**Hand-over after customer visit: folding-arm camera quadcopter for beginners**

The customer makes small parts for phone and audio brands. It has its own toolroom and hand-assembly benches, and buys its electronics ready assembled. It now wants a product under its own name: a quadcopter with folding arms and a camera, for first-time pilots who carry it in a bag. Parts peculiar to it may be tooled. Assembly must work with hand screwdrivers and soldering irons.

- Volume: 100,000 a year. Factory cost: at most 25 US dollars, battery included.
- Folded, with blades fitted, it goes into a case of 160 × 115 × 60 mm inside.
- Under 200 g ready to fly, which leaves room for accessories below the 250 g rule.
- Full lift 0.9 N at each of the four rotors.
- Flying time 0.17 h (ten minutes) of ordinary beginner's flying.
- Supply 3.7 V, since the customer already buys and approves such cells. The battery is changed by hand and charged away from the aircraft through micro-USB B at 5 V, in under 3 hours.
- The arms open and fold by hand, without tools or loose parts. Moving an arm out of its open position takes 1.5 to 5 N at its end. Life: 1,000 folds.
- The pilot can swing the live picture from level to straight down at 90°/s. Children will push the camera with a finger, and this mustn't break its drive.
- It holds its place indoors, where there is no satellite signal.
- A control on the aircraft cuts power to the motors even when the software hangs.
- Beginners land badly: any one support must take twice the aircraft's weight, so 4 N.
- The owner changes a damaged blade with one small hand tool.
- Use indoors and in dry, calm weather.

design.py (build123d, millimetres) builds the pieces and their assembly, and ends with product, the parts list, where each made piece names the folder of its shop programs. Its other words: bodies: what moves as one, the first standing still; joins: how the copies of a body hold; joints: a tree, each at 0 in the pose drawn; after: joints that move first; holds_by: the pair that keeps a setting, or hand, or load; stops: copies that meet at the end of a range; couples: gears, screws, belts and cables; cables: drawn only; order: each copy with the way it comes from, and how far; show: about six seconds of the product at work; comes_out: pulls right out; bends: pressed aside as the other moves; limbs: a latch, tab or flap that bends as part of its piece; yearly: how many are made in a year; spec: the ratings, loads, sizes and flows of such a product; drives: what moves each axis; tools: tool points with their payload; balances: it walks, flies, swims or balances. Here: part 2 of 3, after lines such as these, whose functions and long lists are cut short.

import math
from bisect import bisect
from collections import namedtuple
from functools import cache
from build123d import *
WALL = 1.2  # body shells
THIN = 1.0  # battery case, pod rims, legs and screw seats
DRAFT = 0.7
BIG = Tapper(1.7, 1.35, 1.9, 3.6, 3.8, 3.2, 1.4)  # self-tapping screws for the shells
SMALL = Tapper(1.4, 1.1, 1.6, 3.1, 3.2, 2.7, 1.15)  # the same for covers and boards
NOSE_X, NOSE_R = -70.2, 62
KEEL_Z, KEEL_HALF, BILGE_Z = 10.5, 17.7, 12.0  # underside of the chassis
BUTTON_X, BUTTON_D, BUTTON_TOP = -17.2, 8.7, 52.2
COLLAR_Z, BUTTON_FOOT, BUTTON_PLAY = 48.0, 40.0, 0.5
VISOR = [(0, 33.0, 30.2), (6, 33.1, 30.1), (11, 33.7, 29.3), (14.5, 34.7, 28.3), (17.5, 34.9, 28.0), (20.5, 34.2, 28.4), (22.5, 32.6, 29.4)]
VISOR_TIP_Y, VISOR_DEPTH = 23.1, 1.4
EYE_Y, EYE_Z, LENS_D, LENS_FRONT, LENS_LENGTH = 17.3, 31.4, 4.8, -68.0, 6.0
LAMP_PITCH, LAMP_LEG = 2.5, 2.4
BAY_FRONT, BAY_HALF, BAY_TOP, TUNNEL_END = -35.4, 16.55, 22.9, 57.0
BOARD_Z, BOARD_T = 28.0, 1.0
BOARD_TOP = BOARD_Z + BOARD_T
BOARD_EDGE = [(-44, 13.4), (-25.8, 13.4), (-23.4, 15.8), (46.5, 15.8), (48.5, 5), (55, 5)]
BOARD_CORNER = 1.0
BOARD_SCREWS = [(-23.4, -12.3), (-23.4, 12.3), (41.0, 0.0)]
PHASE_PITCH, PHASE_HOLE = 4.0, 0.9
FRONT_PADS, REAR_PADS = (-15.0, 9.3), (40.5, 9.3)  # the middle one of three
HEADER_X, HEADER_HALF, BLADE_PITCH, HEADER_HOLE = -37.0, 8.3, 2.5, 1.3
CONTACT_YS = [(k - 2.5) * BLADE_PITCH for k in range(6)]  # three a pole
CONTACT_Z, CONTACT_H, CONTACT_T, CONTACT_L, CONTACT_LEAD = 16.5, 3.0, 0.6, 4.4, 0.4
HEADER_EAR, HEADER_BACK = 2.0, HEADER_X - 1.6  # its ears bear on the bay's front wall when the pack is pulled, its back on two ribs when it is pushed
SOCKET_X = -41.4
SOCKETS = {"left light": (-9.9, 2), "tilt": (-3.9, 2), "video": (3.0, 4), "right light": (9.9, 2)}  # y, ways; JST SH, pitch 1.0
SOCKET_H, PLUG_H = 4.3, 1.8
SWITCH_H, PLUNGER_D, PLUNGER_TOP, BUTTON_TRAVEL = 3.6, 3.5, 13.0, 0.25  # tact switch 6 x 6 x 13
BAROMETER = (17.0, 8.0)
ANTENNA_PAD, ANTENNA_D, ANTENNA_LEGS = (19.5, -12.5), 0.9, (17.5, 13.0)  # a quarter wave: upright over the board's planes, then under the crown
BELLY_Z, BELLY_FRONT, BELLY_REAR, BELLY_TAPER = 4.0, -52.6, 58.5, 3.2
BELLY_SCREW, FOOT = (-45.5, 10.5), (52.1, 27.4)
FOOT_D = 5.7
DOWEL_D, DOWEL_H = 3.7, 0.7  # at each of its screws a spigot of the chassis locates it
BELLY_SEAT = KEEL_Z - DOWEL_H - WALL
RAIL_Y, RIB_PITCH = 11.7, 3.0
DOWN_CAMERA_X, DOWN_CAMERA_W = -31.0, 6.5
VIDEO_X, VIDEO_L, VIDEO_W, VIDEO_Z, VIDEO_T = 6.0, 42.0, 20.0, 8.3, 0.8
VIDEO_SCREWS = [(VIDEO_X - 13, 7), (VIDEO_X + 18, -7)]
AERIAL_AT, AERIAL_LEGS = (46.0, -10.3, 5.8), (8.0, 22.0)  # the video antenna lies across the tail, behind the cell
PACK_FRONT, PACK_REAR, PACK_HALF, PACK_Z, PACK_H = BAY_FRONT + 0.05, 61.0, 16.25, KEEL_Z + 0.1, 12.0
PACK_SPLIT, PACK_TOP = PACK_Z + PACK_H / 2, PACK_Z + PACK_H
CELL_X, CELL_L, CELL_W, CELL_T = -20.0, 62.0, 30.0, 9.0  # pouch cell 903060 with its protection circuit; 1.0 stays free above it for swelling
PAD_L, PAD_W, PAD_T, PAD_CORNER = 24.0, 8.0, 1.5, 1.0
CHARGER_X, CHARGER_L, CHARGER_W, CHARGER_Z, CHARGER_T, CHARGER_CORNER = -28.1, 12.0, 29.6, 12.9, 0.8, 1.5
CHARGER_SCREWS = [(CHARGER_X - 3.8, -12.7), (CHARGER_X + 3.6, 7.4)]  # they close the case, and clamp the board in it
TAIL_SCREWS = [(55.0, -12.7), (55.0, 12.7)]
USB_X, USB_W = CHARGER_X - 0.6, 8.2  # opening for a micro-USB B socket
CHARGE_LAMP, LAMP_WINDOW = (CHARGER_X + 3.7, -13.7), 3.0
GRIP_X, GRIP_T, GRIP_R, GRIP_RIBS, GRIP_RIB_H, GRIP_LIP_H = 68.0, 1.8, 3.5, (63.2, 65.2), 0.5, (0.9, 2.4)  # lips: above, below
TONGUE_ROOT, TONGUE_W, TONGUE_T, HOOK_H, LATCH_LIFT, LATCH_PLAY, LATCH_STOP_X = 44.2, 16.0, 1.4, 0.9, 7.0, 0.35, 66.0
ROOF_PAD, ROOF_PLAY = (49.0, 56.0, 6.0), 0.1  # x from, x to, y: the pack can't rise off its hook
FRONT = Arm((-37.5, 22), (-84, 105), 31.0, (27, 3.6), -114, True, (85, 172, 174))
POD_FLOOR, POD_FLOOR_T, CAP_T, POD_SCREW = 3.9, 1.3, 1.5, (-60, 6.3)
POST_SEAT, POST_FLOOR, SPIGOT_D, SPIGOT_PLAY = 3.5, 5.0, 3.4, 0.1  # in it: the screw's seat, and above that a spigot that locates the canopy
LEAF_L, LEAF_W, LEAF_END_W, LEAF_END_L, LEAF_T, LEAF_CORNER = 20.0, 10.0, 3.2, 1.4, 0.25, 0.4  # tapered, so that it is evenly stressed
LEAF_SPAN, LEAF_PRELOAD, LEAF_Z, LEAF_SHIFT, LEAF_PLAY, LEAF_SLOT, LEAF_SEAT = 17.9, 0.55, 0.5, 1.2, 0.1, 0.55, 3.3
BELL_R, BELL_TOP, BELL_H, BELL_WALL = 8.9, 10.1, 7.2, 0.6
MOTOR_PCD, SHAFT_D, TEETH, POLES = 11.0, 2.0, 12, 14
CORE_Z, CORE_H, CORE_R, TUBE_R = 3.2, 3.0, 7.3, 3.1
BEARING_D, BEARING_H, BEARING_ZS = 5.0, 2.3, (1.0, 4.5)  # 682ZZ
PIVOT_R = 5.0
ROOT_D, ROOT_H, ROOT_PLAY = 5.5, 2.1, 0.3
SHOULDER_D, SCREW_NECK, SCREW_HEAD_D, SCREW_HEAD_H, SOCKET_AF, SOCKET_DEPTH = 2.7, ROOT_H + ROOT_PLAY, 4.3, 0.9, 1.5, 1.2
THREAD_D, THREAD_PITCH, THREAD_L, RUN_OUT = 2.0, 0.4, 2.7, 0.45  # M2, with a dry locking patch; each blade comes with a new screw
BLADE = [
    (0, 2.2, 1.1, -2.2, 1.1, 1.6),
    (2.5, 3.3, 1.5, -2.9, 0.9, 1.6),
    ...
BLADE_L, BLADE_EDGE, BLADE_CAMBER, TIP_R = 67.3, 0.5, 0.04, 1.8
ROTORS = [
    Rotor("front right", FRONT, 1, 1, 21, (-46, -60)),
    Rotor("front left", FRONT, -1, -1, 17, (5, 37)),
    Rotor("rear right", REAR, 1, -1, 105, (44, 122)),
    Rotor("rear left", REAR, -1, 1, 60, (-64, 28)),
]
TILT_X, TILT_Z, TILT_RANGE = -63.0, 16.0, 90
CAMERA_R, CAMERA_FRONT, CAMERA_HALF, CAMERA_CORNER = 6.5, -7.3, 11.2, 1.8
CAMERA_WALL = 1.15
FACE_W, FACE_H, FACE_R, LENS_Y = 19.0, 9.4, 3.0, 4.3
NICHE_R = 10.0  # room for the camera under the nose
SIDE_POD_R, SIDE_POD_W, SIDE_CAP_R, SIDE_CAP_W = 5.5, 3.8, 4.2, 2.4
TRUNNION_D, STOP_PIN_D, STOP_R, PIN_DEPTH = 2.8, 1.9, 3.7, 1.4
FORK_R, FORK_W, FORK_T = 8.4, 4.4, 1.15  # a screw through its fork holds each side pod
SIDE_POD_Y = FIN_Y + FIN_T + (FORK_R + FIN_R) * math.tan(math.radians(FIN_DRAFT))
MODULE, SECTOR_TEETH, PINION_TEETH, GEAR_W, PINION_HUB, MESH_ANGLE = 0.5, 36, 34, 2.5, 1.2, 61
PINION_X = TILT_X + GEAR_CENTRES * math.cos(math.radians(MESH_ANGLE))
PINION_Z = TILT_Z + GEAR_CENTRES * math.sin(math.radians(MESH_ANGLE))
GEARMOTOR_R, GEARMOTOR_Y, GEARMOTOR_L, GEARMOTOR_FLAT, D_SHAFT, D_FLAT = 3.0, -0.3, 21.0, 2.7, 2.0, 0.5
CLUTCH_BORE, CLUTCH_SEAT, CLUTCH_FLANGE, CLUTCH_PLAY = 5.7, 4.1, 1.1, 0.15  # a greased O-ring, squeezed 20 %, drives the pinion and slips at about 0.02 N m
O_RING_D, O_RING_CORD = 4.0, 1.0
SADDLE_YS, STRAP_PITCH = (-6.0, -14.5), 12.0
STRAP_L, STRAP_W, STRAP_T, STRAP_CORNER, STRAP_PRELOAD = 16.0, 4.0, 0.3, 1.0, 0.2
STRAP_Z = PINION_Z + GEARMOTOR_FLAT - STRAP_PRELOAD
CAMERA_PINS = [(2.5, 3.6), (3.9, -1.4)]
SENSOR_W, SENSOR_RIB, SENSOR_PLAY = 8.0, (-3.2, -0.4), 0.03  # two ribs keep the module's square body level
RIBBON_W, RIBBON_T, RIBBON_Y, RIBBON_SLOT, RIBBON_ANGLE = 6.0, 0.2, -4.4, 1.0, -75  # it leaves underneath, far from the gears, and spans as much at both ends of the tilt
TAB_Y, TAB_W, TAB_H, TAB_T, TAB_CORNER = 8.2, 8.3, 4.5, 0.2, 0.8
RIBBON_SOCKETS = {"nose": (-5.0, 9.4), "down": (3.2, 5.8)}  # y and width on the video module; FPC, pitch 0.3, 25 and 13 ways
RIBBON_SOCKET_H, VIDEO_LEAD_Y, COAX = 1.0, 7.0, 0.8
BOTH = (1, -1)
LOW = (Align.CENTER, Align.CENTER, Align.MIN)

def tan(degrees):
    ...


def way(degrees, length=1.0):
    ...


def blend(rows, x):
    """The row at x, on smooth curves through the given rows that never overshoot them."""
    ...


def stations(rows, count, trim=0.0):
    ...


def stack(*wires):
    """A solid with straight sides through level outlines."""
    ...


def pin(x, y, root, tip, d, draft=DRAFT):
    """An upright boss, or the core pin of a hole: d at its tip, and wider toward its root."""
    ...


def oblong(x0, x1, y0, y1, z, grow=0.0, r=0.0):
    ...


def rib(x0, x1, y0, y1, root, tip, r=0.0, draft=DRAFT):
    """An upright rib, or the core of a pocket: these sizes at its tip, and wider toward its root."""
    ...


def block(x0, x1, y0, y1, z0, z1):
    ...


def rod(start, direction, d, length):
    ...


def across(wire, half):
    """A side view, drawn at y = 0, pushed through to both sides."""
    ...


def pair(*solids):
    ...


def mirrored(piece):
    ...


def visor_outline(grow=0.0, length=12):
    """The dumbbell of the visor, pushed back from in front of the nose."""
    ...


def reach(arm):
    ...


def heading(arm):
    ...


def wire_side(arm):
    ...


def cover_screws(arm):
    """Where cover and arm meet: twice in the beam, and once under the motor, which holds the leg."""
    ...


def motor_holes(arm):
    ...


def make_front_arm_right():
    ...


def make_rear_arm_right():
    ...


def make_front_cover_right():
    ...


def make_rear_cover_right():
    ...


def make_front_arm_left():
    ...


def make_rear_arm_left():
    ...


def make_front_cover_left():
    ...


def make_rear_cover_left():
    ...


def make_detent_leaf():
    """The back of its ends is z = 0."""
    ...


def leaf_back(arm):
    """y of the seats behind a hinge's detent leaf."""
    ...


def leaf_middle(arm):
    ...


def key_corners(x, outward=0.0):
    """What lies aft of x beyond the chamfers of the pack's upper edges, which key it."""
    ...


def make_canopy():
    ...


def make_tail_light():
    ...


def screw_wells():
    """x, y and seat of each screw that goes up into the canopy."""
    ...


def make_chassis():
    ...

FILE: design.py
def belly_tray(wall=0.0):
    def level(z):
        inward = BELLY_TAPER * (KEEL_Z - z) / (KEEL_Z - BELLY_Z)
        half = KEEL_HALF - inward - 1.1 * wall
        return oblong(BELLY_FRONT + inward + 1.1 * wall, BELLY_REAR - 0.1 * inward - wall, -half, half, z, r=3 - wall)

    return stack(level(BELLY_Z + wall), level(KEEL_Z + wall))


def belly_wells():
    return [(x, s * y) for x, y in (BELLY_SCREW, FOOT) for s in BOTH]


def ribbon_notch():
    """In the belly's front rim, for the nose camera's ribbon."""
    return rib(BELLY_FRONT - 1, BELLY_FRONT + 3, RIBBON_Y - RIBBON_W / 2 - 0.4, RIBBON_Y + RIBBON_W / 2 + 0.4, KEEL_Z + 1, KEEL_Z - WALL)


def make_belly_cover():
    floor = BELLY_Z + WALL
    with BuildPart() as belly:
        add(belly_tray())
        # the rear feet are also the wells of two screws, which reach the canopy
        add(pair(pin(*FOOT, KEEL_Z, 0, FOOT_D, 1.2), rib(FOOT[0] - WALL / 2, FOOT[0] + WALL / 2, 14, FOOT[1], KEEL_Z, BELLY_Z + 1.5)))
        add([belly_tray(WALL), ribbon_notch()], mode=Mode.SUBTRACT)
        # cooling ribs, vents between them, and the rim of the downward camera
        with BuildSketch(Plane.XY.offset(BELLY_Z)):
            with Locations((14, 0)), GridLocations(1, RIB_PITCH, 1, 8):
                SlotOverall(68, 1.0)
            with Locations((DOWN_CAMERA_X, 0)):
                Circle(4.5)
            with Locations(*VIDEO_SCREWS):
                Circle(SMALL.boss / 2)
        extrude(amount=-0.5)
        with BuildSketch(Plane.XY.offset(BELLY_Z)):
            with Locations((VIDEO_X + 3, 0)), GridLocations(16, RIB_PITCH, 2, 5):
                SlotOverall(10, 1.2)
            with Locations((38, 0)), GridLocations(1, RIB_PITCH, 1, 7):
                SlotOverall(10, 1.2)
        extrude(amount=WALL, both=True, mode=Mode.SUBTRACT)
        # rails under the battery, the camera's frame, bosses
        add(pair(rib(BAY_FRONT + 1, 48, RAIL_Y - 0.45, RAIL_Y + 0.45, floor - 0.3, PACK_Z - 0.03)))
        half = DOWN_CAMERA_W / 2 + 0.05
        add(rib(DOWN_CAMERA_X - half - THIN, DOWN_CAMERA_X + half + THIN, -half - THIN, half + THIN, floor - 0.3, floor + 2.8))
        add([rib(DOWN_CAMERA_X - half, DOWN_CAMERA_X + half, -half, half, floor + 3, floor), rod((DOWN_CAMERA_X, 0, 0), (0, 0, 1), 4.6, floor)], mode=Mode.SUBTRACT)
        add([pin(x, y, floor - 0.3, VIDEO_Z, SMALL.boss) for x, y in VIDEO_SCREWS] + pair(pin(*BELLY_SCREW, floor - 0.3, KEEL_Z, FOOT_D)))
        add([pin(x, y, VIDEO_Z, floor - 0.65, SMALL.pilot) for x, y in VIDEO_SCREWS], mode=Mode.SUBTRACT)
        for x, y in belly_wells():
            add([pin(x, y, -1, BELLY_SEAT, BIG.well), pin(x, y, KEEL_Z, BELLY_SEAT, BIG.clear), pin(x, y, KEEL_Z + 1, KEEL_Z - DOWEL_H, DOWEL_D + 0.15)], mode=Mode.SUBTRACT)
        # bed of the video antenna
        x, z, r = AERIAL_AT[0] + AERIAL_LEGS[0], AERIAL_AT[2], ANTENNA_D / 2 + 0.03
        add(rib(x - r - THIN, x + r + THIN, -4, 4, floor - 0.3, z + r))
        add([rod((x, -5, z), (0, 1, 0), 2 * r, 10), block(x - r, x + r, -5, 5, z, z + 1)], mode=Mode.SUBTRACT)
    return belly.part


def nose_drum(inward):
    """A drum about the centre of the nose's arc."""
    return rod((NOSE_X + NOSE_R, 0, 0), (0, 0, 1), 2 * (NOSE_R - inward), 60)


def make_visor():
    with BuildPart() as visor:
        add((visor_outline() & nose_drum(0.1)) - nose_drum(VISOR_DEPTH))
        # flange that stands behind the chassis' front wall
        add((block(-80, -60, -10, 10, TILT_Z + NICHE_R + WALL + 0.1, VISOR[0][1] - 0.6) & nose_drum(VISOR_DEPTH)) - nose_drum(VISOR_DEPTH + WALL))
        add(pair(rod((-80, EYE_Y, EYE_Z), (1, 0, 0), LENS_D + 0.06, 20)), mode=Mode.SUBTRACT)
    return visor.part


def make_headlight_lens():
    """Along z from its back, with a bore for a 3 mm lamp."""
    r = LENS_D / 2
    with BuildPart() as lens:
        with BuildSketch(Plane.XZ):
            with BuildLine():
                Polyline((0, LENS_LENGTH - 1.5), (1.0, LENS_LENGTH - 1.8), (1.52, LENS_LENGTH - 3), (1.56, 0), (r + 0.4, 0), (r + 0.35, 3.4), (r, 3.4), (r, LENS_LENGTH - 0.8))
                TangentArc((0, LENS_LENGTH), (r, LENS_LENGTH - 0.8), tangent=(1, 0))
                Line((0, LENS_LENGTH), (0, LENS_LENGTH - 1.5))
            make_face()
        revolve(axis=Axis.Z)
    return lens.part


def make_power_button():
    """Along z from the end of its stem, which stands loosely on the switch's plunger; its flange keeps it in the canopy."""
    top, flange, r = BUTTON_TOP - BUTTON_FOOT, COLLAR_Z - BUTTON_PLAY - BUTTON_FOOT, BUTTON_D / 2
    socket, depth = PLUNGER_D / 2 + 0.25, BOARD_TOP + PLUNGER_TOP - BUTTON_FOOT
    with BuildPart() as button:
        with BuildSketch(Plane.XZ) as section:
            Polygon((0, top - 1.4), (1.2, top - 1.4), (1.3, depth), (socket, depth), (socket, 0.3), (socket + 0.3, 0), (3.2, 0), (3.28, flange - THIN), (r + 0.9, flange - THIN),
                    (r + 0.9, flange), (r, flange), (r - 0.06, top), (r - 1.2, top), (r - 1.5, top - 0.2), (0, top - 0.2), align=None)
            fillet(section.vertices().group_by(Axis.Y)[-1].sort_by(Axis.X)[-1], 0.5)
        revolve(axis=Axis.Z)
    return button.part


# ================================================================ blades: origin on the pivot at the bell's top
def blade_section(x):
    """Trailing edge, middle control point and leading edge of the camber line, and the thickness."""
    lead_y, lead_z, trail_y, trail_z, thick = blend(BLADE, x)
    camber = BLADE_CAMBER * (lead_y - trail_y) * min(x / 12, 1)
    middle = Vector(x, trail_y + 0.58 * (lead_y - trail_y), trail_z + 0.58 * (lead_z - trail_z) + 2 * camber)
    return Vector(x, trail_y, trail_z), middle, Vector(x, lead_y, lead_z), thick


@cache
def make_blade_a():
    """For the rotors that turn anticlockwise seen from above."""
    sections = []
    for x in stations(BLADE, 29):
        trail, middle, lead, thick = blade_section(x)
        edge, belly = Vector(0, 0, BLADE_EDGE / 2), Vector(0, 0, thick - BLADE_EDGE / 2)
        sections.append(Wire([Edge.make_bezier(trail + edge, middle + belly, lead + edge), Edge.make_line(lead + edge, lead - edge),
                              Edge.make_bezier(lead - edge, middle - belly, trail - edge), Edge.make_line(trail - edge, trail + edge)]))
    lead_y, _, trail_y, _, _ = blend(BLADE, BLADE_L - TIP_R)
    with BuildPart() as blade:
        add(Solid.make_loft(sections))
        with BuildSketch(Plane.XY.offset(-5)) as outline:
            Polygon((-5, -20), (BLADE_L - 12, -20), (BLADE_L, trail_y + 0.9), (BLADE_L, lead_y - 0.6), (BLADE_L - 12, 20), (-5, 20), align=None)
            fillet(outline.vertices().group_by(Axis.X)[-1], TIP_R)
        extrude(amount=10, mode=Mode.INTERSECT)
        with Locations((0, 0, 0.05)):
            Cylinder(ROOT_D / 2, ROOT_H, align=LOW)
        Hole(SHOULDER_D / 2 + 0.1, 5)
    return blade.part


def make_blade_b():
    return mirrored(make_blade_a())


def make_blade_screw():
    """M2 shoulder screw with a 1.5 hexagon socket; its shoulder seats on the bell at z = 0."""
    neck = SCREW_NECK
    with BuildPart() as screw:
        with BuildSketch(Plane.XZ) as section:
            Polygon((0, -THREAD_L), (THREAD_D / 2 - 0.25, -THREAD_L), (THREAD_D / 2, 0.25 - THREAD_L), (THREAD_D / 2, 0), (SHOULDER_D / 2, 0), (SHOULDER_D / 2, neck),
                    (SCREW_HEAD_D / 2, neck), (SCREW_HEAD_D / 2, neck + SCREW_HEAD_H), (0, neck + SCREW_HEAD_H), align=None)
            chamfer(section.vertices().group_by(Axis.Y)[-1].sort_by(Axis.X)[-1], 0.3)
        revolve(axis=Axis.Z)
        with BuildSketch(Plane.XY.offset(neck + SCREW_HEAD_H)):
            RegularPolygon(SOCKET_AF / 2, 6, major_radius=False)
        extrude(amount=-SOCKET_DEPTH, mode=Mode.SUBTRACT)
    return screw.part


# ================================================================ camera: origin on the tilt axis
def teeth_outline(count, angles):
    """Involute teeth at the given directions, with 0.1 of backlash in a pair; closed through the centre if they make no whole wheel."""
    pitch = MODULE * count / 2
    base, root, tip = pitch * math.cos(math.radians(20)), pitch - 1.25 * MODULE, pitch + MODULE

    def involute(r):
        a = math.acos(min(base / r, 1))
        return math.degrees(math.tan(a) - a)

    half = math.degrees((math.pi * MODULE / 2 - 0.05) / (2 * pitch)) + involute(pitch)
    flanks = [[way(a + s * (half - involute(r)), r) for r in (root, pitch, tip)] for a in angles for s in (-1, 1)]
    edges = [Edge.make_three_point_arc(*f) for f in flanks]
    edges += [Edge.make_line(a[2], b[2]) for a, b in zip(flanks[::2], flanks[1::2])]
    edges += [Edge.make_line(a[0], b[0]) for a, b in zip(flanks[1::2], flanks[2::2])]
    ends = [flanks[-1][0], flanks[0][0]]
    edges += [Edge.make_line(*ends)] if len(angles) == count else [Edge.make_line(p, (0, 0)) for p in ends]
    return Face(Wire(edges))


def camera_profile(wall=0.0):
    r, front = CAMERA_R - wall, CAMERA_FRONT + wall
    with BuildSketch(Plane.XZ) as profile:
        with BuildLine():
            Polyline((0, r), (front, r), (front, -r), (0, -r))
            ThreePointArc((0, -r), (r, 0), (0, r))
        make_face()
        fillet(profile.vertices().group_by(Axis.X)[0], CAMERA_CORNER - wall)
    return profile.sketch


def face_outline(grow=0.0):
    """Seen from the front; it narrows a little toward both ends, which is the shells' draft."""
    end, high = FACE_W / 2 + grow, FACE_H / 2 + grow
    low = high - end * tan(DRAFT)
    with BuildSketch(Plane.YZ.offset(CAMERA_FRONT - 10 * grow)) as outline:
        Polygon((-end, -low), (0, -high), (end, -low), (end, low), (0, high), (-end, low), align=None)
        fillet([v for v in outline.vertices() if abs(v.X) > 1], FACE_R)
    return outline.sketch


def face_seat():
    """The window in a shell, and the slot for the face's tab."""
    front = CAMERA_FRONT + THIN
    with BuildPart() as seat:
        extrude(face_outline(0.05), THIN + 0.8)
        add(block(front, front + 1.15, FACE_W / 2 - 2, CAMERA_HALF - THIN, -2.7, 2.7))
    return seat.part


def ribbon_slot():
    slot = rib(CAMERA_R - 2, CAMERA_R + 1, -RIBBON_SLOT / 2, RIBBON_SLOT / 2, -1, RIBBON_W / 2 - RIBBON_Y + 0.4)
    return slot.rotate(Axis.X, -90).rotate(Axis.Y, -RIBBON_ANGLE)


def camera_shell(side):
    """Half the housing, on the right. The right one has the toothed sector and the module's seat, the left one the pins and the slot for the ribbon."""
    inner_y = CAMERA_HALF - 2.6
    with BuildPart() as shell:
        extrude(camera_profile(), CAMERA_HALF, dir=(0, 1, 0), taper=DRAFT)
        fillet(shell.edges().group_by(Axis.Y)[-1], 1.0)
        if side > 0:
            step = 360 / SECTOR_TEETH
            extrude(Plane.XZ * teeth_outline(SECTOR_TEETH, [MESH_ANGLE + k * step for k in range(-10, 2)]), GEAR_W, dir=(0, 1, 0))
        extrude(camera_profile(CAMERA_WALL), inner_y, dir=(0, 1, 0), taper=DRAFT, mode=Mode.SUBTRACT)
        add(face_seat(), mode=Mode.SUBTRACT)
        # socket for the pod's pin, and the groove whose ends stop the tilt
        with BuildSketch(Plane.XZ.offset(-CAMERA_HALF)):
            Circle(TRUNNION_D / 2 + 0.1)
            with BuildLine(mode=Mode.PRIVATE) as path:
                CenterArc((0, 0), STOP_R, 92 - TILT_RANGE, TILT_RANGE - 4)
            SlotArc(path.line.edge(), STOP_PIN_D + 0.25)
        extrude(amount=PIN_DEPTH + 0.1, mode=Mode.SUBTRACT)
        # bosses behind the module, with pins or holes
        for x, z in CAMERA_PINS:
            add(Solid.make_cone(1.72, 1.62, inner_y + 0.5, Plane((x, inner_y + 0.5, z), z_dir=(0, -1, 0))))
            add(rod((x, 0, z), (0, side, 0), 1.2 - 0.05 * (side < 0), 2.8 - 0.4 * (side < 0)), mode=Mode.SUBTRACT if side > 0 else Mode.ADD)
        if side < 0:
            add(ribbon_slot(), mode=Mode.SUBTRACT)
        else:
            gap = SENSOR_W / 2 + SENSOR_PLAY
            seat = stack(*(oblong(*SENSOR_RIB, gap, CAMERA_R - 0.5, y, -inward) for y, inward in ((inner_y + 0.3, 0), (0.7, inner_y * tan(0.55)), (0.2, 0.5))))
            add([seat.rotate(Axis.X, -90), seat.mirror(Plane.XZ).rotate(Axis.X, -90)])
    return shell.part


def make_camera_shell_right():
    return camera_shell(1)


def make_camera_shell_left():
    return mirrored(camera_shell(-1))


def make_camera_face():
    front = CAMERA_FRONT + THIN
    with BuildPart() as face:
        extrude(face_outline(), THIN + 0.2)
        # tabs that lie in the slots of both shells
        add(pair(block(front + 0.05, front + 1.1, FACE_W / 2 - 1.6, CAMERA_HALF - THIN - 0.05, -2.6, 2.6)))
        with BuildSketch(Plane.YZ.offset(CAMERA_FRONT)):
            with Locations((LENS_Y, 0)):
                Circle(3.2)
            with Locations((-LENS_Y, 0)):
                RectangleRounded(5.6, 5.6, 1)
        extrude(amount=0.15, mode=Mode.SUBTRACT)
        add(rod((CAMERA_FRONT, LENS_Y, 0), (1, 0, 0), 4.4, 3), mode=Mode.SUBTRACT)
    return face.part


def make_film_tab():
    """Pull tab of the film that protects the camera's face."""
    with BuildPart() as tab:
        with BuildSketch():
            RectangleRounded(TAB_W, TAB_H, TAB_CORNER)
        extrude(amount=TAB_T)
    return tab.part


def make_camera_pod():
    """Along z from the face that lies on the fin; its pins pass the fin and carry the camera."""
    top, pin_l = SIDE_POD_W + SIDE_CAP_W, SIDE_POD_Y - CAMERA_HALF + PIN_DEPTH
    with BuildPart() as side_pod:
        with BuildSketch(Plane.XZ) as section:
            Polygon((0, top - THIN), (SIDE_CAP_R - THIN - 0.1, top - THIN), (SIDE_CAP_R - THIN, SIDE_POD_W - THIN), (SIDE_POD_R - THIN - 0.05, SIDE_POD_W - THIN), (SIDE_POD_R - THIN, 0), (SIDE_POD_R, 0),
                    (SIDE_POD_R - 0.06, SIDE_POD_W), (SIDE_CAP_R, SIDE_POD_W), (SIDE_CAP_R - 0.06, top), (0, top), align=None)
            fillet([v for v in section.vertices() if v.Y > 1 and v.X > SIDE_POD_R - 0.1 or v.Y > top - 0.1 and v.X > 1], 0.6)
        revolve(axis=Axis.Z)
        # fork, trunnion and stop pin
        with BuildSketch():
            with Locations((0, SIDE_POD_R - THIN + 0.1)):
                Rectangle(FORK_W, NICHE_R - SIDE_POD_R + THIN - 0.35, align=(Align.CENTER, Align.MIN))
            with Locations((0, FORK_R + 1)):
                SlotCenterToCenter(2, SMALL.clear, rotation=90, mode=Mode.SUBTRACT)
        extrude(amount=FORK_T)
        add([pin(0, 0, top - 0.5, 0, TRUNNION_D + 0.4), pin(0, STOP_R, SIDE_POD_W - 0.5, 0, STOP_PIN_D + 0.2), rib(-0.45, 0.45, 0, STOP_R + 0.2, top - 0.5, 1)])
        for y, d in ((0, TRUNNION_D), (STOP_R, STOP_PIN_D)):
            add([rod((0, y, 0), (0, 0, -1), d, pin_l - 0.3), pin(0, y, 0.3 - pin_l, -pin_l, d - 0.6, 45)])
    return side_pod.part


def d_profile(grow=0.0):
    with BuildSketch() as profile:
        Circle(D_SHAFT / 2 + grow)
        with Locations((D_FLAT + grow + 1, 0)):
            Rectangle(2, 3, mode=Mode.SUBTRACT)
    return profile.sketch


def make_tilt_pinion():
    with BuildPart() as pinion:
        extrude(teeth_outline(PINION_TEETH, [k * 360 / PINION_TEETH for k in range(PINION_TEETH)]), GEAR_W, dir=(0, 0, 1))
        for z in (0, GEAR_W - 0.6):
            with BuildSketch(Plane.XY.offset(z)):
                Circle(MODULE * PINION_TEETH / 2 - 1.8)
                Circle(CLUTCH_BORE / 2 + THIN, mode=Mode.SUBTRACT)
            extrude(amount=0.6, mode=Mode.SUBTRACT)
        with Locations((0, 0, GEAR_W - 0.6)):
            Cylinder(CLUTCH_BORE / 2 + THIN, PINION_HUB + 0.6, align=LOW)
        bore, neck, top = CLUTCH_BORE / 2, (CLUTCH_SEAT + CLUTCH_PLAY) / 2, GEAR_W + PINION_HUB
        add(turned((0, 0), (bore + 0.3, 0), (bore, 0.5), (bore, GEAR_W), (neck, GEAR_W), (neck, top), (0, top)), mode=Mode.SUBTRACT)
    return pinion.part


def make_clutch_hub():
    """In the pinion's coordinates. The pinion runs on both its steps, and the O-ring lies between them."""
    flange, seat, top = (CLUTCH_BORE - CLUTCH_PLAY) / 2, CLUTCH_SEAT / 2, GEAR_W + PINION_HUB
    with BuildPart() as clutch:
        add(turned((0, 0), (flange, 0), (flange, CLUTCH_FLANGE), (seat, CLUTCH_FLANGE), (seat, top - 0.3), (seat - 0.3, top), (0, top)))
        extrude(d_profile(-0.01), top, mode=Mode.SUBTRACT)
    return clutch.part


def make_motor_strap():
    # drawn flat; screwed down, it bows over the motor's flat by its preload
    with BuildPart() as strap:
        with BuildSketch():
            RectangleRounded(STRAP_L, STRAP_W, STRAP_CORNER)
            with GridLocations(STRAP_PITCH, 1, 2, 1):
                Circle(SMALL.clear / 2, mode=Mode.SUBTRACT)
        extrude(amount=STRAP_T)
    return strap.part


# ================================================================ battery pack and boards
def pack_half(outer_z, wall=0.0):
    """The case from the joint to its top or bottom, or with a wall the room in it."""
    sense = math.copysign(1, outer_z - PACK_SPLIT)
    taper, side = PACK_H / 2 * tan(DRAFT), 1.1 * wall
    return rib(PACK_FRONT + taper + wall, PACK_REAR - taper - wall, taper + side - PACK_HALF, PACK_HALF - taper - side, PACK_SPLIT - sense * wall, outer_z - sense * wall, r=2.4 - wall)


def pack_notches(lid):
    """Openings for the power socket and, in the tray, for the charging socket, the charging lamp and the latch's tongue."""
    board_top, half = CHARGER_Z + CHARGER_T, TONGUE_W / 2 + THIN
    socket = rib(PACK_FRONT - 1, PACK_FRONT + 2, -HEADER_HALF, HEADER_HALF, PACK_SPLIT + (-1 if lid else 1), board_top + 5.6 if lid else board_top - 0.05)
    usb = rib(USB_X - USB_W / 2, USB_X + USB_W / 2, PACK_HALF - 2, PACK_HALF + 1, PACK_SPLIT + 1, board_top - 0.6)
    lamp = rib(CHARGE_LAMP[0] - LAMP_WINDOW / 2, CHARGE_LAMP[0] + LAMP_WINDOW / 2, 2 - PACK_HALF, -1 - PACK_HALF, PACK_SPLIT + 1, board_top)
    latch = rib(PACK_REAR - 2, GRIP_X + 2, -half, half, PACK_SPLIT + 1, PACK_Z + THIN / 2)
    return [socket] if lid else [socket, usb, lamp, latch]


def grip_plan(x, z):
    """The latch's tongue or the grip above it, from x to its rounded end."""
    with BuildSketch(Plane.XY.offset(z)) as outline:
        with Locations((x, 0)):
            Rectangle(GRIP_X - x, TONGUE_W, align=(Align.MIN, Align.CENTER))
        fillet(outline.vertices().group_by(Axis.X)[-1], GRIP_R)
    return outline.sketch


def grip_ribs(z, lip):
    """Two ribs and the end's lip, on the face at z; a negative lip points down."""
    rise = math.copysign(GRIP_RIB_H, lip)
    with BuildPart() as ribs:
        with BuildSketch(Plane.XZ):
            for x in GRIP_RIBS:
                Polygon((x - 0.5, z), (x - 0.4, z + rise), (x + 0.2, z + rise), (x + 0.5, z), align=None)
            Polygon((GRIP_X - 1.4, z), (GRIP_X - 1.3, z + lip), (GRIP_X - 0.4, z + lip), (GRIP_X, z), align=None)
        extrude(amount=TONGUE_W, both=True)
        extrude(grip_plan(TONGUE_ROOT, z), 2 * abs(lip), both=True, mode=Mode.INTERSECT)
    return list(ribs.solids())


def pack_vents(z):
    """Slots above and below the charger."""
    with BuildSketch(Plane.XY.offset(z)) as vents:
        with Locations((CHARGER_X + 1.5, -7.5)), GridLocations(1, 2.4, 1, 3):
            SlotOverall(6, 1.2)
    return vents.sketch


def make_battery_tray():
    floor, catch = PACK_Z + THIN, BELLY_REAR - WALL - LATCH_PLAY
    with BuildPart() as tray:
        add(pack_half(PACK_Z))
        chamfer(tray.edges().group_by(Axis.Z)[0], 0.5)
        add([pack_half(PACK_Z, THIN), *pack_notches(False)], mode=Mode.SUBTRACT)
        # latch: a tongue in the floor with a hook, which goes on through the rear wall
        add(block(TONGUE_ROOT, GRIP_X, -TONGUE_W / 2 - THIN, TONGUE_W / 2 + THIN, PACK_Z, floor), mode=Mode.SUBTRACT)
        extrude(grip_plan(TONGUE_ROOT - 0.5, PACK_Z), TONGUE_T)
        with BuildSketch(Plane.XZ):
            Polygon((catch - 2.6, PACK_Z), (catch - 0.4, PACK_Z - HOOK_H), (catch, PACK_Z - HOOK_H), (catch, PACK_Z), align=None)
        extrude(amount=TONGUE_W / 2, both=True)
        add(grip_ribs(PACK_Z, -GRIP_LIP_H[1]))
        extrude(pack_vents(PACK_Z), THIN, mode=Mode.SUBTRACT)
        # walls at both ends of the cell; the rear one backs its pad, and roots the tongue
        walls = [(CELL_X - 1.1, PACK_HALF - 0.6, PACK_SPLIT - 0.5), (TONGUE_ROOT - 1.1, PACK_HALF - 0.6, PACK_SPLIT - 0.5), (TONGUE_ROOT - 1.1, PAD_L / 2, floor + CELL_T)]
        add([rib(x, x + THIN, -half, half, floor - 0.3, top) for x, half, top in walls])
        # sunk screw seats; the rear ones have sockets that locate the lid
        add([pin(x, y, floor - 0.3, CHARGER_Z + CHARGER_T * ((x, y) in TAIL_SCREWS), SMALL.boss + 2 * THIN) for x, y in CHARGER_SCREWS + TAIL_SCREWS])
        add(rib(PACK_FRONT + 0.6, CHARGER_SCREWS[0][0] + 1, 0.6 - PACK_HALF, CHARGER_SCREWS[0][1] + 1, floor - 0.3, CHARGER_Z, r=1.8))
        add([pin(x, y, PACK_SPLIT, CHARGER_Z, SMALL.boss + SPIGOT_PLAY) for x, y in TAIL_SCREWS], mode=Mode.SUBTRACT)
        for x, y in CHARGER_SCREWS + TAIL_SCREWS:
            add([pin(x, y, PACK_Z - 1, CHARGER_Z - THIN, SMALL.well), pin(x, y, CHARGER_Z, CHARGER_Z - THIN, SMALL.clear)], mode=Mode.SUBTRACT)
    return tray.part


def lid_room(wall=THIN):
    return pack_half(PACK_TOP, wall) - key_corners(PACK_FRONT - 1, -wall)

def make_battery_lid():
    feet = [(x, y, CHARGER_Z + CHARGER_T) for x, y in CHARGER_SCREWS] + [(x, y, CHARGER_Z) for x, y in TAIL_SCREWS]
    with BuildPart() as lid:
        add(pack_half(PACK_TOP))
        chamfer(lid.edges().group_by(Axis.Z)[-1], 0.5)
        add([*key_corners(PACK_FRONT - 1), lid_room(), *pack_notches(True)], mode=Mode.SUBTRACT)
        add([p for x, y, z in feet for p in (pin(x, y, PACK_TOP - 0.8, z + 0.3, SMALL.boss), pin(x, y, z + 0.3, z, SMALL.boss - 0.6, 45))])
        add([pin(x, y, z, PACK_TOP - 2.5, SMALL.pilot) for x, y, z in feet], mode=Mode.SUBTRACT)
        # grip; the latch's tongue stops on the rib under it before it is overstrained
        extrude(grip_plan(PACK_REAR - 0.5, PACK_SPLIT), GRIP_T)
        add(grip_ribs(PACK_SPLIT + GRIP_T, GRIP_LIP_H[0]))
        add(rib(LATCH_STOP_X - 1.1, LATCH_STOP_X, -4, 4, PACK_SPLIT + 0.5, PACK_Z + TONGUE_T + (LATCH_STOP_X - TONGUE_ROOT) * tan(LATCH_LIFT)))
        # two pads under the bay's roof
        x0, x1, y = ROOF_PAD
        pad = Wire.make_polygon([(x0, 0, PACK_TOP), (x0 + 2, 0, BAY_TOP - ROOF_PLAY), (x1 - 0.5, 0, BAY_TOP - ROOF_PLAY), (x1, 0, PACK_TOP)])
        add(pair(across(pad, THIN).translate((0, y, 0))))
        extrude(pack_vents(PACK_TOP), -THIN, mode=Mode.SUBTRACT)
    return lid.part


def make_cell_pad():
    with BuildPart() as pad:
        with BuildSketch():
            RectangleRounded(PAD_L, PAD_W, PAD_CORNER)
        extrude(amount=PAD_T)
    return pad.part


def make_charge_board():
    with BuildPart() as board:
        with BuildSketch():
            with Locations((CHARGER_X, 0)):
                RectangleRounded(CHARGER_L, CHARGER_W, CHARGER_CORNER)
            with Locations(*CHARGER_SCREWS):
                Circle(SMALL.clear / 2, mode=Mode.SUBTRACT)
        extrude(amount=CHARGER_T)
    return board.part


def phase_pads(rotor):
    x, y = FRONT_PADS if rotor.arm is FRONT else REAR_PADS
    return [(x + k * PHASE_PITCH, rotor.side * y) for k in (-1, 0, 1)]


def make_flight_board():
    with BuildPart() as board:
        with BuildSketch() as outline:
            Polygon(*[(x, -y) for x, y in BOARD_EDGE], *BOARD_EDGE[::-1], align=None)
            fillet(outline.vertices(), BOARD_CORNER)
            with Locations(*BOARD_SCREWS):
                Circle(SMALL.clear / 2, mode=Mode.SUBTRACT)
            with Locations(*[(HEADER_X, y) for y in CONTACT_YS]):
                Circle(HEADER_HOLE / 2, mode=Mode.SUBTRACT)
            with Locations(*[p for rotor in ROTORS for p in phase_pads(rotor)]):
                Circle(PHASE_HOLE / 2, mode=Mode.SUBTRACT)
        extrude(amount=BOARD_T)
    return board.part


# ================================================================ bought parts
def turned(*points):
    with BuildPart() as part:
        with BuildSketch(Plane.XZ):
            Polygon(*points, align=None)
        revolve(axis=Axis.Z)
    return part.part


def pan_screw(d, length, head, head_h, point):
    """Pan head with a cross recess; point: how far the tip is tapered."""
    tip = max(d / 2 - point, 0.15)
    with BuildPart() as screw:
        add(turned((0, -length), (tip, -length), (d / 2, point - length), (d / 2, 0), (head / 2, 0), (head / 2, 0.55 * head_h), (0.34 * head, head_h), (0, head_h)))
        with BuildSketch(Plane.XY.offset(head_h)):
            Rectangle(0.5 * head, 0.13 * head)
            Rectangle(0.13 * head, 0.5 * head)
        extrude(amount=-0.55 * head_h, mode=Mode.SUBTRACT)
    return screw.part


def tapping_screw(size, length):
    return pan_screw(size.d, length, size.head, size.head_h, 0.8 * size.d)


def make_motor_base():
    """Its underside is z = 0 for all of the motor's parts."""
    with BuildPart() as base:
        with BuildSketch():
            Circle(TUBE_R + 0.4)
            with PolarLocations(MOTOR_PCD / 4, 3):
                SlotCenterToCenter(MOTOR_PCD / 2, 3.2)
            with PolarLocations(MOTOR_PCD / 2, 3):
                Circle(0.8, mode=Mode.SUBTRACT)
        extrude(amount=1.8)
        Cylinder(TUBE_R, BEARING_ZS[1] + BEARING_H, align=LOW)
        low, high, r = BEARING_ZS[0] + BEARING_H, BEARING_ZS[1], BEARING_D / 2
        add(turned((0, -1), (r, -1), (r, low), (r - 0.4, low), (r - 0.4, high), (r, high), (r, BELL_TOP), (0, BELL_TOP)), mode=Mode.SUBTRACT)
    return base.part


def make_stator_core():
    with BuildPart() as core:
        with BuildSketch(Plane.XY.offset(CORE_Z)):
            Circle(CORE_R)
            Circle(CORE_R - 0.6, mode=Mode.SUBTRACT)
            with PolarLocations(CORE_R, TEETH, 180 / TEETH):
                Rectangle(2, 0.8, mode=Mode.SUBTRACT)
            with PolarLocations(CORE_R / 2, TEETH):
                Rectangle(CORE_R - 0.6, 0.9)
            Circle(TUBE_R + 0.8)
            Circle(TUBE_R, mode=Mode.SUBTRACT)
        extrude(amount=CORE_H)
    return core.part


def make_stator_winding():
    inner, outer = TUBE_R + 0.95, CORE_R - 0.9
    with BuildPart() as coil:
        for r, width, height in ((inner, 1.9, CORE_H + 1.2), (outer, 2.7, CORE_H + 1.8)):
            with BuildSketch(Plane.YZ.offset(r)):
                RectangleRounded(width, height, 0.8)
        loft()
        Box(2 * CORE_R, 0.9, CORE_H, mode=Mode.SUBTRACT)
    with BuildPart() as winding:
        with Locations((0, 0, CORE_Z + CORE_H / 2)), PolarLocations(0, TEETH):
            add(coil.part)
        add(turned((inner + 0.3, CORE_Z - 0.9), (inner + 1.2, CORE_Z - 0.9), (inner + 1.2, CORE_Z - 0.3), (inner + 0.3, CORE_Z - 0.3)))
    return winding.part


def make_motor_bearing():
    r, bore, h = BEARING_D / 2, SHAFT_D / 2, BEARING_H
    return turned((bore, 0), (bore + 0.4, 0), (bore + 0.4, 0.2), (r - 0.4, 0.2), (r - 0.4, 0), (r, 0), (r, h), (r - 0.4, h), (r - 0.4, h - 0.2), (bore + 0.4, h - 0.2), (bore + 0.4, h), (bore, h))


def make_motor_bell():
    low, under, hub = BELL_TOP - BELL_H, BELL_TOP - 0.8, BEARING_ZS[1] + BEARING_H
    with BuildPart() as bell:
        add(turned((SHAFT_D / 2, hub), (1.4, hub), (2, hub + 0.6), (2, under), (BELL_R - BELL_WALL, under), (BELL_R - BELL_WALL, low), (BELL_R, low), (BELL_R, BELL_TOP), (SHAFT_D / 2, BELL_TOP)))
        fillet(bell.edges().group_by(Axis.Z)[-1].sort_by(SortBy.LENGTH)[-1], 0.7)
        with BuildSketch(Plane.XY.offset(BELL_TOP)):
            with BuildLine(mode=Mode.PRIVATE) as drop:
                a, b = (3.0, 0.65), (5.0, 1.75)
                ThreePointArc(a, (2.55, 0), (a[0], -a[1]))
                Line((a[0], -a[1]), (b[0], -b[1]))
                ThreePointArc((b[0], -b[1]), (7.4, 0), b)
                Line(b, a)
            for angle in (60, 120, 240, 300):
                add(Face(drop.wire()), rotation=angle)
        extrude(amount=under - BELL_TOP, mode=Mode.SUBTRACT)
        with Locations((0, 0, BELL_TOP - THREAD_L)), PolarLocations(PIVOT_R, 2):
            Cylinder(THREAD_D / 2 + 0.6, THREAD_L, align=LOW)
            Cylinder(THREAD_D / 2, THREAD_L, align=LOW, mode=Mode.SUBTRACT)
        with Locations((0, 0, BELL_TOP)), PolarLocations(PIVOT_R, 2):
            Hole(THREAD_D / 2 + 0.05, RUN_OUT)
    return bell.part


def make_magnet_ring():
    outer = BELL_R - BELL_WALL
    with BuildPart() as ring:
        with BuildSketch(Plane.XY.offset(CORE_Z - 0.2)):
            Circle(outer)
            Circle(CORE_R + 0.2, mode=Mode.SUBTRACT)
            with PolarLocations(CORE_R, POLES):
                Rectangle(2 * (outer - CORE_R - 0.25), 0.7, mode=Mode.SUBTRACT)
        extrude(amount=CORE_H + 0.6)
    return ring.part


def make_motor_shaft():
    """With its retaining clip."""
    r, clip = SHAFT_D / 2, BEARING_ZS[0]
    return turned((0, 0.2), (r, 0.2), (r, clip - 0.4), (1.9, clip - 0.4), (1.9, clip), (r, clip), (r, BELL_TOP), (r - 0.2, BELL_TOP + 0.2), (0, BELL_TOP + 0.2))


def make_tilt_motor():
    """Along z from its front face; the flat on its gearbox is on +y."""
    with BuildPart() as motor:
        Cylinder(GEARMOTOR_R, GEARMOTOR_L, align=LOW)
        add(block(-4, 4, GEARMOTOR_FLAT, 4, 0, GEARMOTOR_L / 2), mode=Mode.SUBTRACT)
        Cylinder(D_SHAFT / 2 + 0.02, 3, align=LOW, mode=Mode.SUBTRACT)
    return motor.part


def make_tilt_shaft():
    """In the pinion's coordinates."""
    with BuildPart() as shaft:
        extrude(d_profile(), GEAR_W + PINION_HUB)
        with Locations((0, 0, GEARMOTOR_Y - 3)):
            Cylinder(D_SHAFT / 2, 3 - GEARMOTOR_Y, align=LOW)
    return shaft.part


def make_clutch_ring():
    with BuildPart() as ring:
        Torus((O_RING_D + O_RING_CORD) / 2, O_RING_CORD / 2)
    return ring.part


def make_nose_camera():
    """Along z from the tip of its lens."""
    with BuildPart() as module:
        add(turned((0, 0.3), (1.2, 0.3), (1.6, 0), (2.2, 0), (2.2, 0.9), (3, 0.9), (3, 3.4), (0, 3.4)))
        with Locations((0, 0, 3.4)):
            Box(SENSOR_W, SENSOR_W, 4.4, align=LOW)
    return module.part


def make_down_camera():
    with BuildPart() as module:
        Box(DOWN_CAMERA_W, DOWN_CAMERA_W, 4, align=LOW)
        add(turned((0, -1.1), (1.2, -1.1), (1.6, -1.4), (2.2, -1.4), (2.2, 0), (0, 0)))
    return module.part


def make_video_module():
    """Its shield can hangs below the board, and the sockets for the cameras' ribbons lie on top."""
    front = VIDEO_X - VIDEO_L / 2
    with BuildPart() as module:
        with BuildSketch():
            with Locations((VIDEO_X, 0)):
                RectangleRounded(VIDEO_L, VIDEO_W, 1.5)
            with Locations(*VIDEO_SCREWS):
                Circle(SMALL.clear / 2, mode=Mode.SUBTRACT)
        extrude(amount=VIDEO_T)
        add([block(VIDEO_X - 8, VIDEO_X + 13, -8, 8, -1.8, 0), block(VIDEO_X - 12, VIDEO_X - 3, -7, 2, VIDEO_T, VIDEO_T + 1)])
        add([block(front, front + 3.2, y - width / 2, y + width / 2, VIDEO_T, VIDEO_T + RIBBON_SOCKET_H) for y, width in RIBBON_SOCKETS.values()])
    return module.part


def bent_antenna(first, second):
    with BuildPart() as wire:
        with BuildLine() as path:
            FilletPolyline((0, 0, 0), (0, 0, first), (-second, 0, first), radius=2.5)
        with BuildSketch():
            Circle(ANTENNA_D / 2)
        sweep(path=path.line)
    return wire.part


def make_antenna():
    return bent_antenna(*ANTENNA_LEGS)


def make_video_antenna():
    return bent_antenna(*AERIAL_LEGS)


def make_cell():
    with BuildPart() as cell:
        Box(CELL_L, CELL_W, CELL_T, align=LOW)
        fillet(cell.edges().filter_by(Axis.X), 2)
    return cell.part


def make_battery_header():
    """Six pointed blades at 2.5 pitch, and two ears; its pins go up through the flight board."""
    foot, tip, half = CONTACT_Z - 2.8, BAY_FRONT + CONTACT_L, CONTACT_T / 2
    with BuildPart() as header:
        add(block(HEADER_BACK, BAY_FRONT - 0.05, -HEADER_HALF, HEADER_HALF, foot, BOARD_Z))
        add(block(HEADER_BACK, BAY_FRONT - WALL - 0.18, -HEADER_HALF - HEADER_EAR, HEADER_HALF + HEADER_EAR, foot, BAY_TOP))
        chamfer(header.edges().group_by(Axis.Z)[0], CONTACT_LEAD)
        with BuildSketch(Plane.XY.offset(CONTACT_Z)):
            with Locations(*[(0, y) for y in CONTACT_YS]):
                Polygon((HEADER_X, -half), (tip - CONTACT_LEAD, -half), (tip, -half / 3), (tip, half / 3), (tip - CONTACT_LEAD, half), (HEADER_X, half), align=None)
        extrude(amount=CONTACT_H / 2, both=True)
        add([rod((HEADER_X, y, BOARD_Z), (0, 0, 1), HEADER_HOLE - 0.2, BOARD_T + 0.8) for y in CONTACT_YS])
    return header.part


def make_battery_socket():
    """Each slot has a funnel."""
    foot, face, end, half = CHARGER_Z + CHARGER_T, PACK_FRONT + 0.1, BAY_FRONT + CONTACT_L + 0.3, CONTACT_T / 2
    with BuildPart() as socket:
        add(block(face, PACK_FRONT + 5.4, 0.15 - HEADER_HALF, HEADER_HALF - 0.15, foot, foot + 5.5))
        with BuildSketch(Plane.XY.offset(CONTACT_Z)):
            with Locations(*[(0, y) for y in CONTACT_YS]):
                Polygon((face, -half - CONTACT_LEAD), (face + 0.7, -half), (end, -half), (end, half), (face + 0.7, half), (face, half + CONTACT_LEAD), align=None)
        extrude(amount=CONTACT_H / 2 + CONTACT_LEAD, both=True, mode=Mode.SUBTRACT)
    return socket.part


def make_socket(ways):
    with BuildPart() as socket:
        Box(2.9, ways + 2, SOCKET_H, align=LOW)
        add(make_plug(ways, -0.02), mode=Mode.SUBTRACT)
    return socket.part


def make_plug(ways, wider=0.0):
    """With a key on one side; it is held by its ends."""
    end = (ways + 1 + wider) / 2
    with BuildPart() as plug:
        add([block(-0.9, 0.7, -end, end, 1.2, SOCKET_H), block(0.7, 1.1, -0.4, 0.4, 1.2, SOCKET_H), block(-1.3, 1.3, -ways / 2 - 1, ways / 2 + 1, SOCKET_H, SOCKET_H + PLUG_H)])
    return plug.part


def make_switch():
    with BuildPart() as switch:
        Box(6, 6, SWITCH_H, align=LOW)
        add(turned((0, 1.5), (2.2, 1.5), (2.2, SWITCH_H - 0.6), (PLUNGER_D / 2 + 0.05, SWITCH_H - 0.6), (PLUNGER_D / 2 + 0.05, SWITCH_H), (0, SWITCH_H)), mode=Mode.SUBTRACT)
    return switch.part


def make_switch_plunger():
    foot, r = 1.5 + BUTTON_TRAVEL, PLUNGER_D / 2
    return turned((0, foot), (2.15, foot), (2.15, SWITCH_H - 0.6), (r, SWITCH_H - 0.6), (r, PLUNGER_TOP), (0, PLUNGER_TOP))


def make_barometer_foam():
    with BuildPart() as foam:
        Box(6, 6, 3, align=LOW)
        Box(3.4, 3.4, 1.3, align=LOW, mode=Mode.SUBTRACT)
    return foam.part


def make_lamp():
    with BuildPart() as lamp:
        with BuildSketch(Plane.XZ):
            with BuildLine():
                Polyline((0, 5.16), (0, 0), (1.9, 0), (1.9, 1), (1.5, 1), (1.5, 3.66))
                TangentArc((1.5, 3.66), (0, 5.16), tangent=(0, 1))
            make_face()
        revolve(axis=Axis.Z)
        add([block(-0.25, 0.25, s * LAMP_PITCH / 2 - 0.25, s * LAMP_PITCH / 2 + 0.25, -LAMP_LEG, 0) for s in BOTH])
    return lamp.part


# ================================================================ places
def arm_place(rotor):
    x, y = rotor.arm.hinge
    return Location((x, rotor.side * y, rotor.arm.z), (0, 0, rotor.side * heading(rotor.arm)))


def on_arm(rotor, point):
    """The place of a point given on the right arm."""
    return arm_place(rotor) * Pos(point.X, rotor.side * point.Y, point.Z)


def leaf_place(rotor):
    arm = rotor.arm
    return Plane((leaf_middle(arm) + wire_side(arm) * LEAF_PLAY, rotor.side * leaf_back(arm), arm.z + LEAF_Z + LEAF_W / 2), (0, 0, 1), (0, rotor.side, 0)).location


def motor_place(rotor):
    return arm_place(rotor) * Pos(reach(rotor.arm), 0, POD_FLOOR)


def bell_place(rotor):
    return Location(motor_place(rotor).position, (0, 0, rotor.angle))


def pivot_place(rotor, k):
    return bell_place(rotor) * Rot(0, 0, 180 * k) * Pos(PIVOT_R, 0, BELL_TOP)


def blade_places(sense):
    return [pivot_place(r, k) * Rot(0, 0, r.swings[k]) for r in ROTORS if r.sense == sense for k in (0, 1)]


UPWARD = Rot(180, 0, 0)  # a screw that is driven from below
FORWARD = Rot(0, -90, 0)
CAMERA = Pos(TILT_X, 0, TILT_Z)
PINION = Pos(PINION_X, 0, PINION_Z) * Rot(-90, 0, 0) * Rot(0, 0, -MESH_ANGLE - 180 / PINION_TEETH)
LENS_BACK = LENS_FRONT + LENS_LENGTH
LENS_X = CAMERA_FRONT + 0.25

if __name__ == "__main__":
    blade_screw, leaf, lens, lamp, side_pod = make_blade_screw(), make_detent_leaf(), make_headlight_lens(), make_lamp(), make_camera_pod()
    motor_base, stator_core, winding, bearing = make_motor_base(), make_stator_core(), make_stator_winding(), make_motor_bearing()
    bell, magnets, motor_shaft = make_motor_bell(), make_magnet_ring(), make_motor_shaft()
    blade_a, blade_b, small_socket, small_plug = make_blade_a(), make_blade_b(), make_socket(2), make_plug(2)
    motor_screw = pan_screw(1.6, 3, 3.2, 1.3, 0.2)
    long_screw, shell_screw = (tapping_screw(BIG, length) for length in (8, 6))
    pack_screw, cover_screw, small_screw = (tapping_screw(SMALL, length) for length in (6, 5, 4))
    side_pods = [Plane((TILT_X, s * SIDE_POD_Y, TILT_Z), (-s, 0, 0), (0, s, 0)).location for s in BOTH]
    small_sockets = [Pos(SOCKET_X, y, BOARD_TOP) for y, ways in SOCKETS.values() if ways == 2]
    video_socket = Pos(SOCKET_X, SOCKETS["video"][0], BOARD_TOP)
    assembly = Compound(children=[
        Location() * make_chassis(),  # Chassis-1
        Location() * make_canopy(),  # Canopy-1
        Location() * make_belly_cover(),  # Belly cover-1
        Location() * make_tail_light(),  # Tail light-1
        Location() * make_visor(),  # Visor-1
        *[Pos(LENS_BACK, s * EYE_Y, EYE_Z) * FORWARD * lens for s in BOTH],  # Headlight lens
        *[Pos(LENS_BACK + 1, s * EYE_Y, EYE_Z) * FORWARD * lamp for s in BOTH],  # Headlight lamp
        Pos(BUTTON_X, 0, BUTTON_FOOT) * make_power_button(),  # Power button-1
        arm_place(ROTORS[0]) * make_front_arm_right(),  # Front arm right-1
        arm_place(ROTORS[1]) * make_front_arm_left(),  # Front arm left-1
        arm_place(ROTORS[2]) * make_rear_arm_right(),  # Rear arm right-1
        arm_place(ROTORS[3]) * make_rear_arm_left(),  # Rear arm left-1
        arm_place(ROTORS[0]) * make_front_cover_right(),  # Front cover right-1
        arm_place(ROTORS[1]) * make_front_cover_left(),  # Front cover left-1
        arm_place(ROTORS[2]) * make_rear_cover_right(),  # Rear cover right-1
        arm_place(ROTORS[3]) * make_rear_cover_left(),  # Rear cover left-1
        *[leaf_place(r) * leaf for r in ROTORS],  # Detent leaf
        *[motor_place(r) * motor_base for r in ROTORS],  # Motor base
        *[motor_place(r) * stator_core for r in ROTORS],  # Stator core
        *[motor_place(r) * winding for r in ROTORS],  # Stator winding
        *[motor_place(r) * Pos(0, 0, z) * bearing for r in ROTORS for z in BEARING_ZS],  # Motor bearing
        *[bell_place(r) * bell for r in ROTORS],  # Motor bell
        *[bell_place(r) * magnets for r in ROTORS],  # Magnet ring
        *[bell_place(r) * motor_shaft for r in ROTORS],  # Motor shaft
        *[on_arm(r, p + Vector(0, 0, POD_FLOOR - POD_FLOOR_T)) * UPWARD * motor_screw for r in ROTORS for p in motor_holes(r.arm)],  # Motor screw
        *[on_arm(r, p - Vector(0, 0, THIN)) * UPWARD * cover_screw for r in ROTORS for p in cover_screws(r.arm)],  # Cover screw
        *[place * blade_a for place in blade_places(1)],  # Blade A
        *[place * blade_b for place in blade_places(-1)],  # Blade B
        *[place * blade_screw for place in blade_places(1)],  # Bright blade screw
        *[place * blade_screw for place in blade_places(-1)],  # Black blade screw
        CAMERA * make_camera_shell_right(),  # Camera shell right-1
        CAMERA * make_camera_shell_left(),  # Camera shell left-1
        CAMERA * make_camera_face(),  # Camera face-1
        CAMERA * Pos(LENS_X, LENS_Y, 0) * Rot(0, 90, 0) * make_nose_camera(),  # Nose camera-1
        CAMERA * Plane.YZ.location * Pos(TAB_Y + TAB_W / 2, -TAB_H / 2 + 0.5, CAMERA_FRONT - TAB_T) * make_film_tab(),  # Film tab-1
        *[place * side_pod for place in side_pods],  # Camera pod
        *[place * Pos(0, FORK_R, FORK_T) * cover_screw for place in side_pods],  # Pod screw
        Pos(PINION_X, GEARMOTOR_Y, PINION_Z) * Rot(90, 0, 0) * make_tilt_motor(),  # Tilt motor-1
        PINION * make_tilt_shaft(),  # Tilt motor shaft-1
        PINION * make_clutch_hub(),  # Clutch hub-1
        PINION * Pos(0, 0, (CLUTCH_FLANGE + GEAR_W) / 2) * make_clutch_ring(),  # Clutch ring-1
        PINION * make_tilt_pinion(),  # Tilt pinion-1
        Pos(PINION_X, SADDLE_YS[0], STRAP_Z) * make_motor_strap(),  # Motor strap-1
        *[Pos(PINION_X + s * STRAP_PITCH / 2, SADDLE_YS[0], STRAP_Z + STRAP_T) * small_screw for s in BOTH],  # Strap screw
        Pos(0, 0, BOARD_Z) * make_flight_board(),  # Flight board-1
        *[Pos(x, y, BOARD_TOP) * small_screw for x, y in BOARD_SCREWS],  # Board screw
        Location() * make_battery_header(),  # Battery header-1
        Pos(BUTTON_X, 0, BOARD_TOP) * make_switch(),  # Power switch-1
        Pos(BUTTON_X, 0, BOARD_TOP) * make_switch_plunger(),  # Switch plunger-1
        *[place * small_socket for place in small_sockets],  # Lead socket
        *[place * small_plug for place in small_sockets],  # Lead plug
        video_socket * make_socket(4),  # Video socket-1
        video_socket * make_plug(4),  # Video plug-1
        Pos(*BAROMETER, BOARD_TOP) * make_barometer_foam(),  # Barometer foam-1
        Pos(*ANTENNA_PAD, BOARD_TOP) * make_antenna(),  # Antenna-1
        Plane(AERIAL_AT, (0, -1, 0), (1, 0, 0)).location * make_video_antenna(),  # Video antenna-1
        Pos(0, 0, VIDEO_Z) * make_video_module(),  # Video module-1
        *[Pos(x, y, VIDEO_Z + VIDEO_T) * small_screw for x, y in VIDEO_SCREWS],  # Module screw
        Pos(DOWN_CAMERA_X, 0, BELLY_Z + WALL) * make_down_camera(),  # Down camera-1
        *[Pos(x, s * y, z) * UPWARD * long_screw for x, y, z in screw_wells()[:2] for s in BOTH],  # Hinge screw
        *[Pos(x, s * y, z) * UPWARD * shell_screw for x, y, z in screw_wells()[2:] for s in BOTH],  # Nose screw
        *[Pos(x, y, BELLY_SEAT) * UPWARD * shell_screw for x, y in belly_wells()[:2]],  # Belly screw
        *[Pos(x, y, BELLY_SEAT) * UPWARD * long_screw for x, y in belly_wells()[2:]],  # Foot screw
        Location() * make_battery_tray(),  # Battery tray-1
        Location() * make_battery_lid(),  # Battery lid-1
        Pos(CELL_X + CELL_L / 2, 0, PACK_Z + THIN) * make_cell(),  # Cell-1
        Plane.YZ.location * Pos(0, PACK_Z + THIN + CELL_T / 2, CELL_X + CELL_L) * make_cell_pad(),  # Cell pad-1
        Pos(0, 0, CHARGER_Z) * make_charge_board(),  # Charge board-1
        Location() * make_battery_socket(),  # Battery socket-1
        *[Pos(x, y, CHARGER_Z - THIN) * UPWARD * pack_screw for x, y in CHARGER_SCREWS + TAIL_SCREWS],  # Pack screw
    ])


# ================================================================ the product
def copies(name, first=1, count=1):
    return [f"{name}-{k}" for k in range(first, first + count)]


def made(name, material, finish, **more):
    return {name: {"folder": name.lower().replace(" ", "_"), "material": material, "finish": finish, **more}}


def bought(name, what, finish, material, grams, **more):
    return {name: {"bought": what, "finish": finish, "material": material, "grams": grams, **more}}


def thread(d, pitch, at, start, end, male=False):
    return {"male": male, "d": d, "pitch": pitch, "from": [at.X, at.Y, start], "to": [at.X, at.Y, end]}


def rotor_copies(rotor):
    """The copies that belong to one arm, by what they do."""
    n = ROTORS.index(rotor) + 1
    first = 2 * [r for r in ROTORS if r.sense == rotor.sense].index(rotor) + 1
    end, side = rotor.name.capitalize().split()
    return {"arm": f"{end} arm {side}-1", "cover": f"{end} cover {side}-1", "leaf": f"Detent leaf-{n}",
            "stator": [f"Motor base-{n}", f"Stator core-{n}", f"Stator winding-{n}", *copies("Motor bearing", 2 * n - 1, 2)],
            "rotor": [f"Motor bell-{n}", f"Magnet ring-{n}", f"Motor shaft-{n}"],
            "motor screws": copies("Motor screw", 3 * n - 2, 3), "cover screws": copies("Cover screw", 3 * n - 2, 3),
            "blades": copies("Blade A" if rotor.sense > 0 else "Blade B", first, 2),
            "blade screws": copies("Bright blade screw" if rotor.sense > 0 else "Black blade screw", first, 2)}


def nearest_turn(angle):
    return (angle + 180) % 360 - 180


def stowed(rotor, turns=0):
    """The rotor's and the blades' joints, set for folding."""
    screws, *blades = rotor.arm.stowed
    pose = {f"{rotor.name} rotor": (rotor.sense * (rotor.side * (screws - rotor.arm.fold) - rotor.angle)) % 360 + 360 * turns}
    return pose | {f"{rotor.name} blade {k + 1}": nearest_turn(rotor.side * (blades[k] - screws - 180 * k)) - rotor.swings[k] for k in (0, 1)}
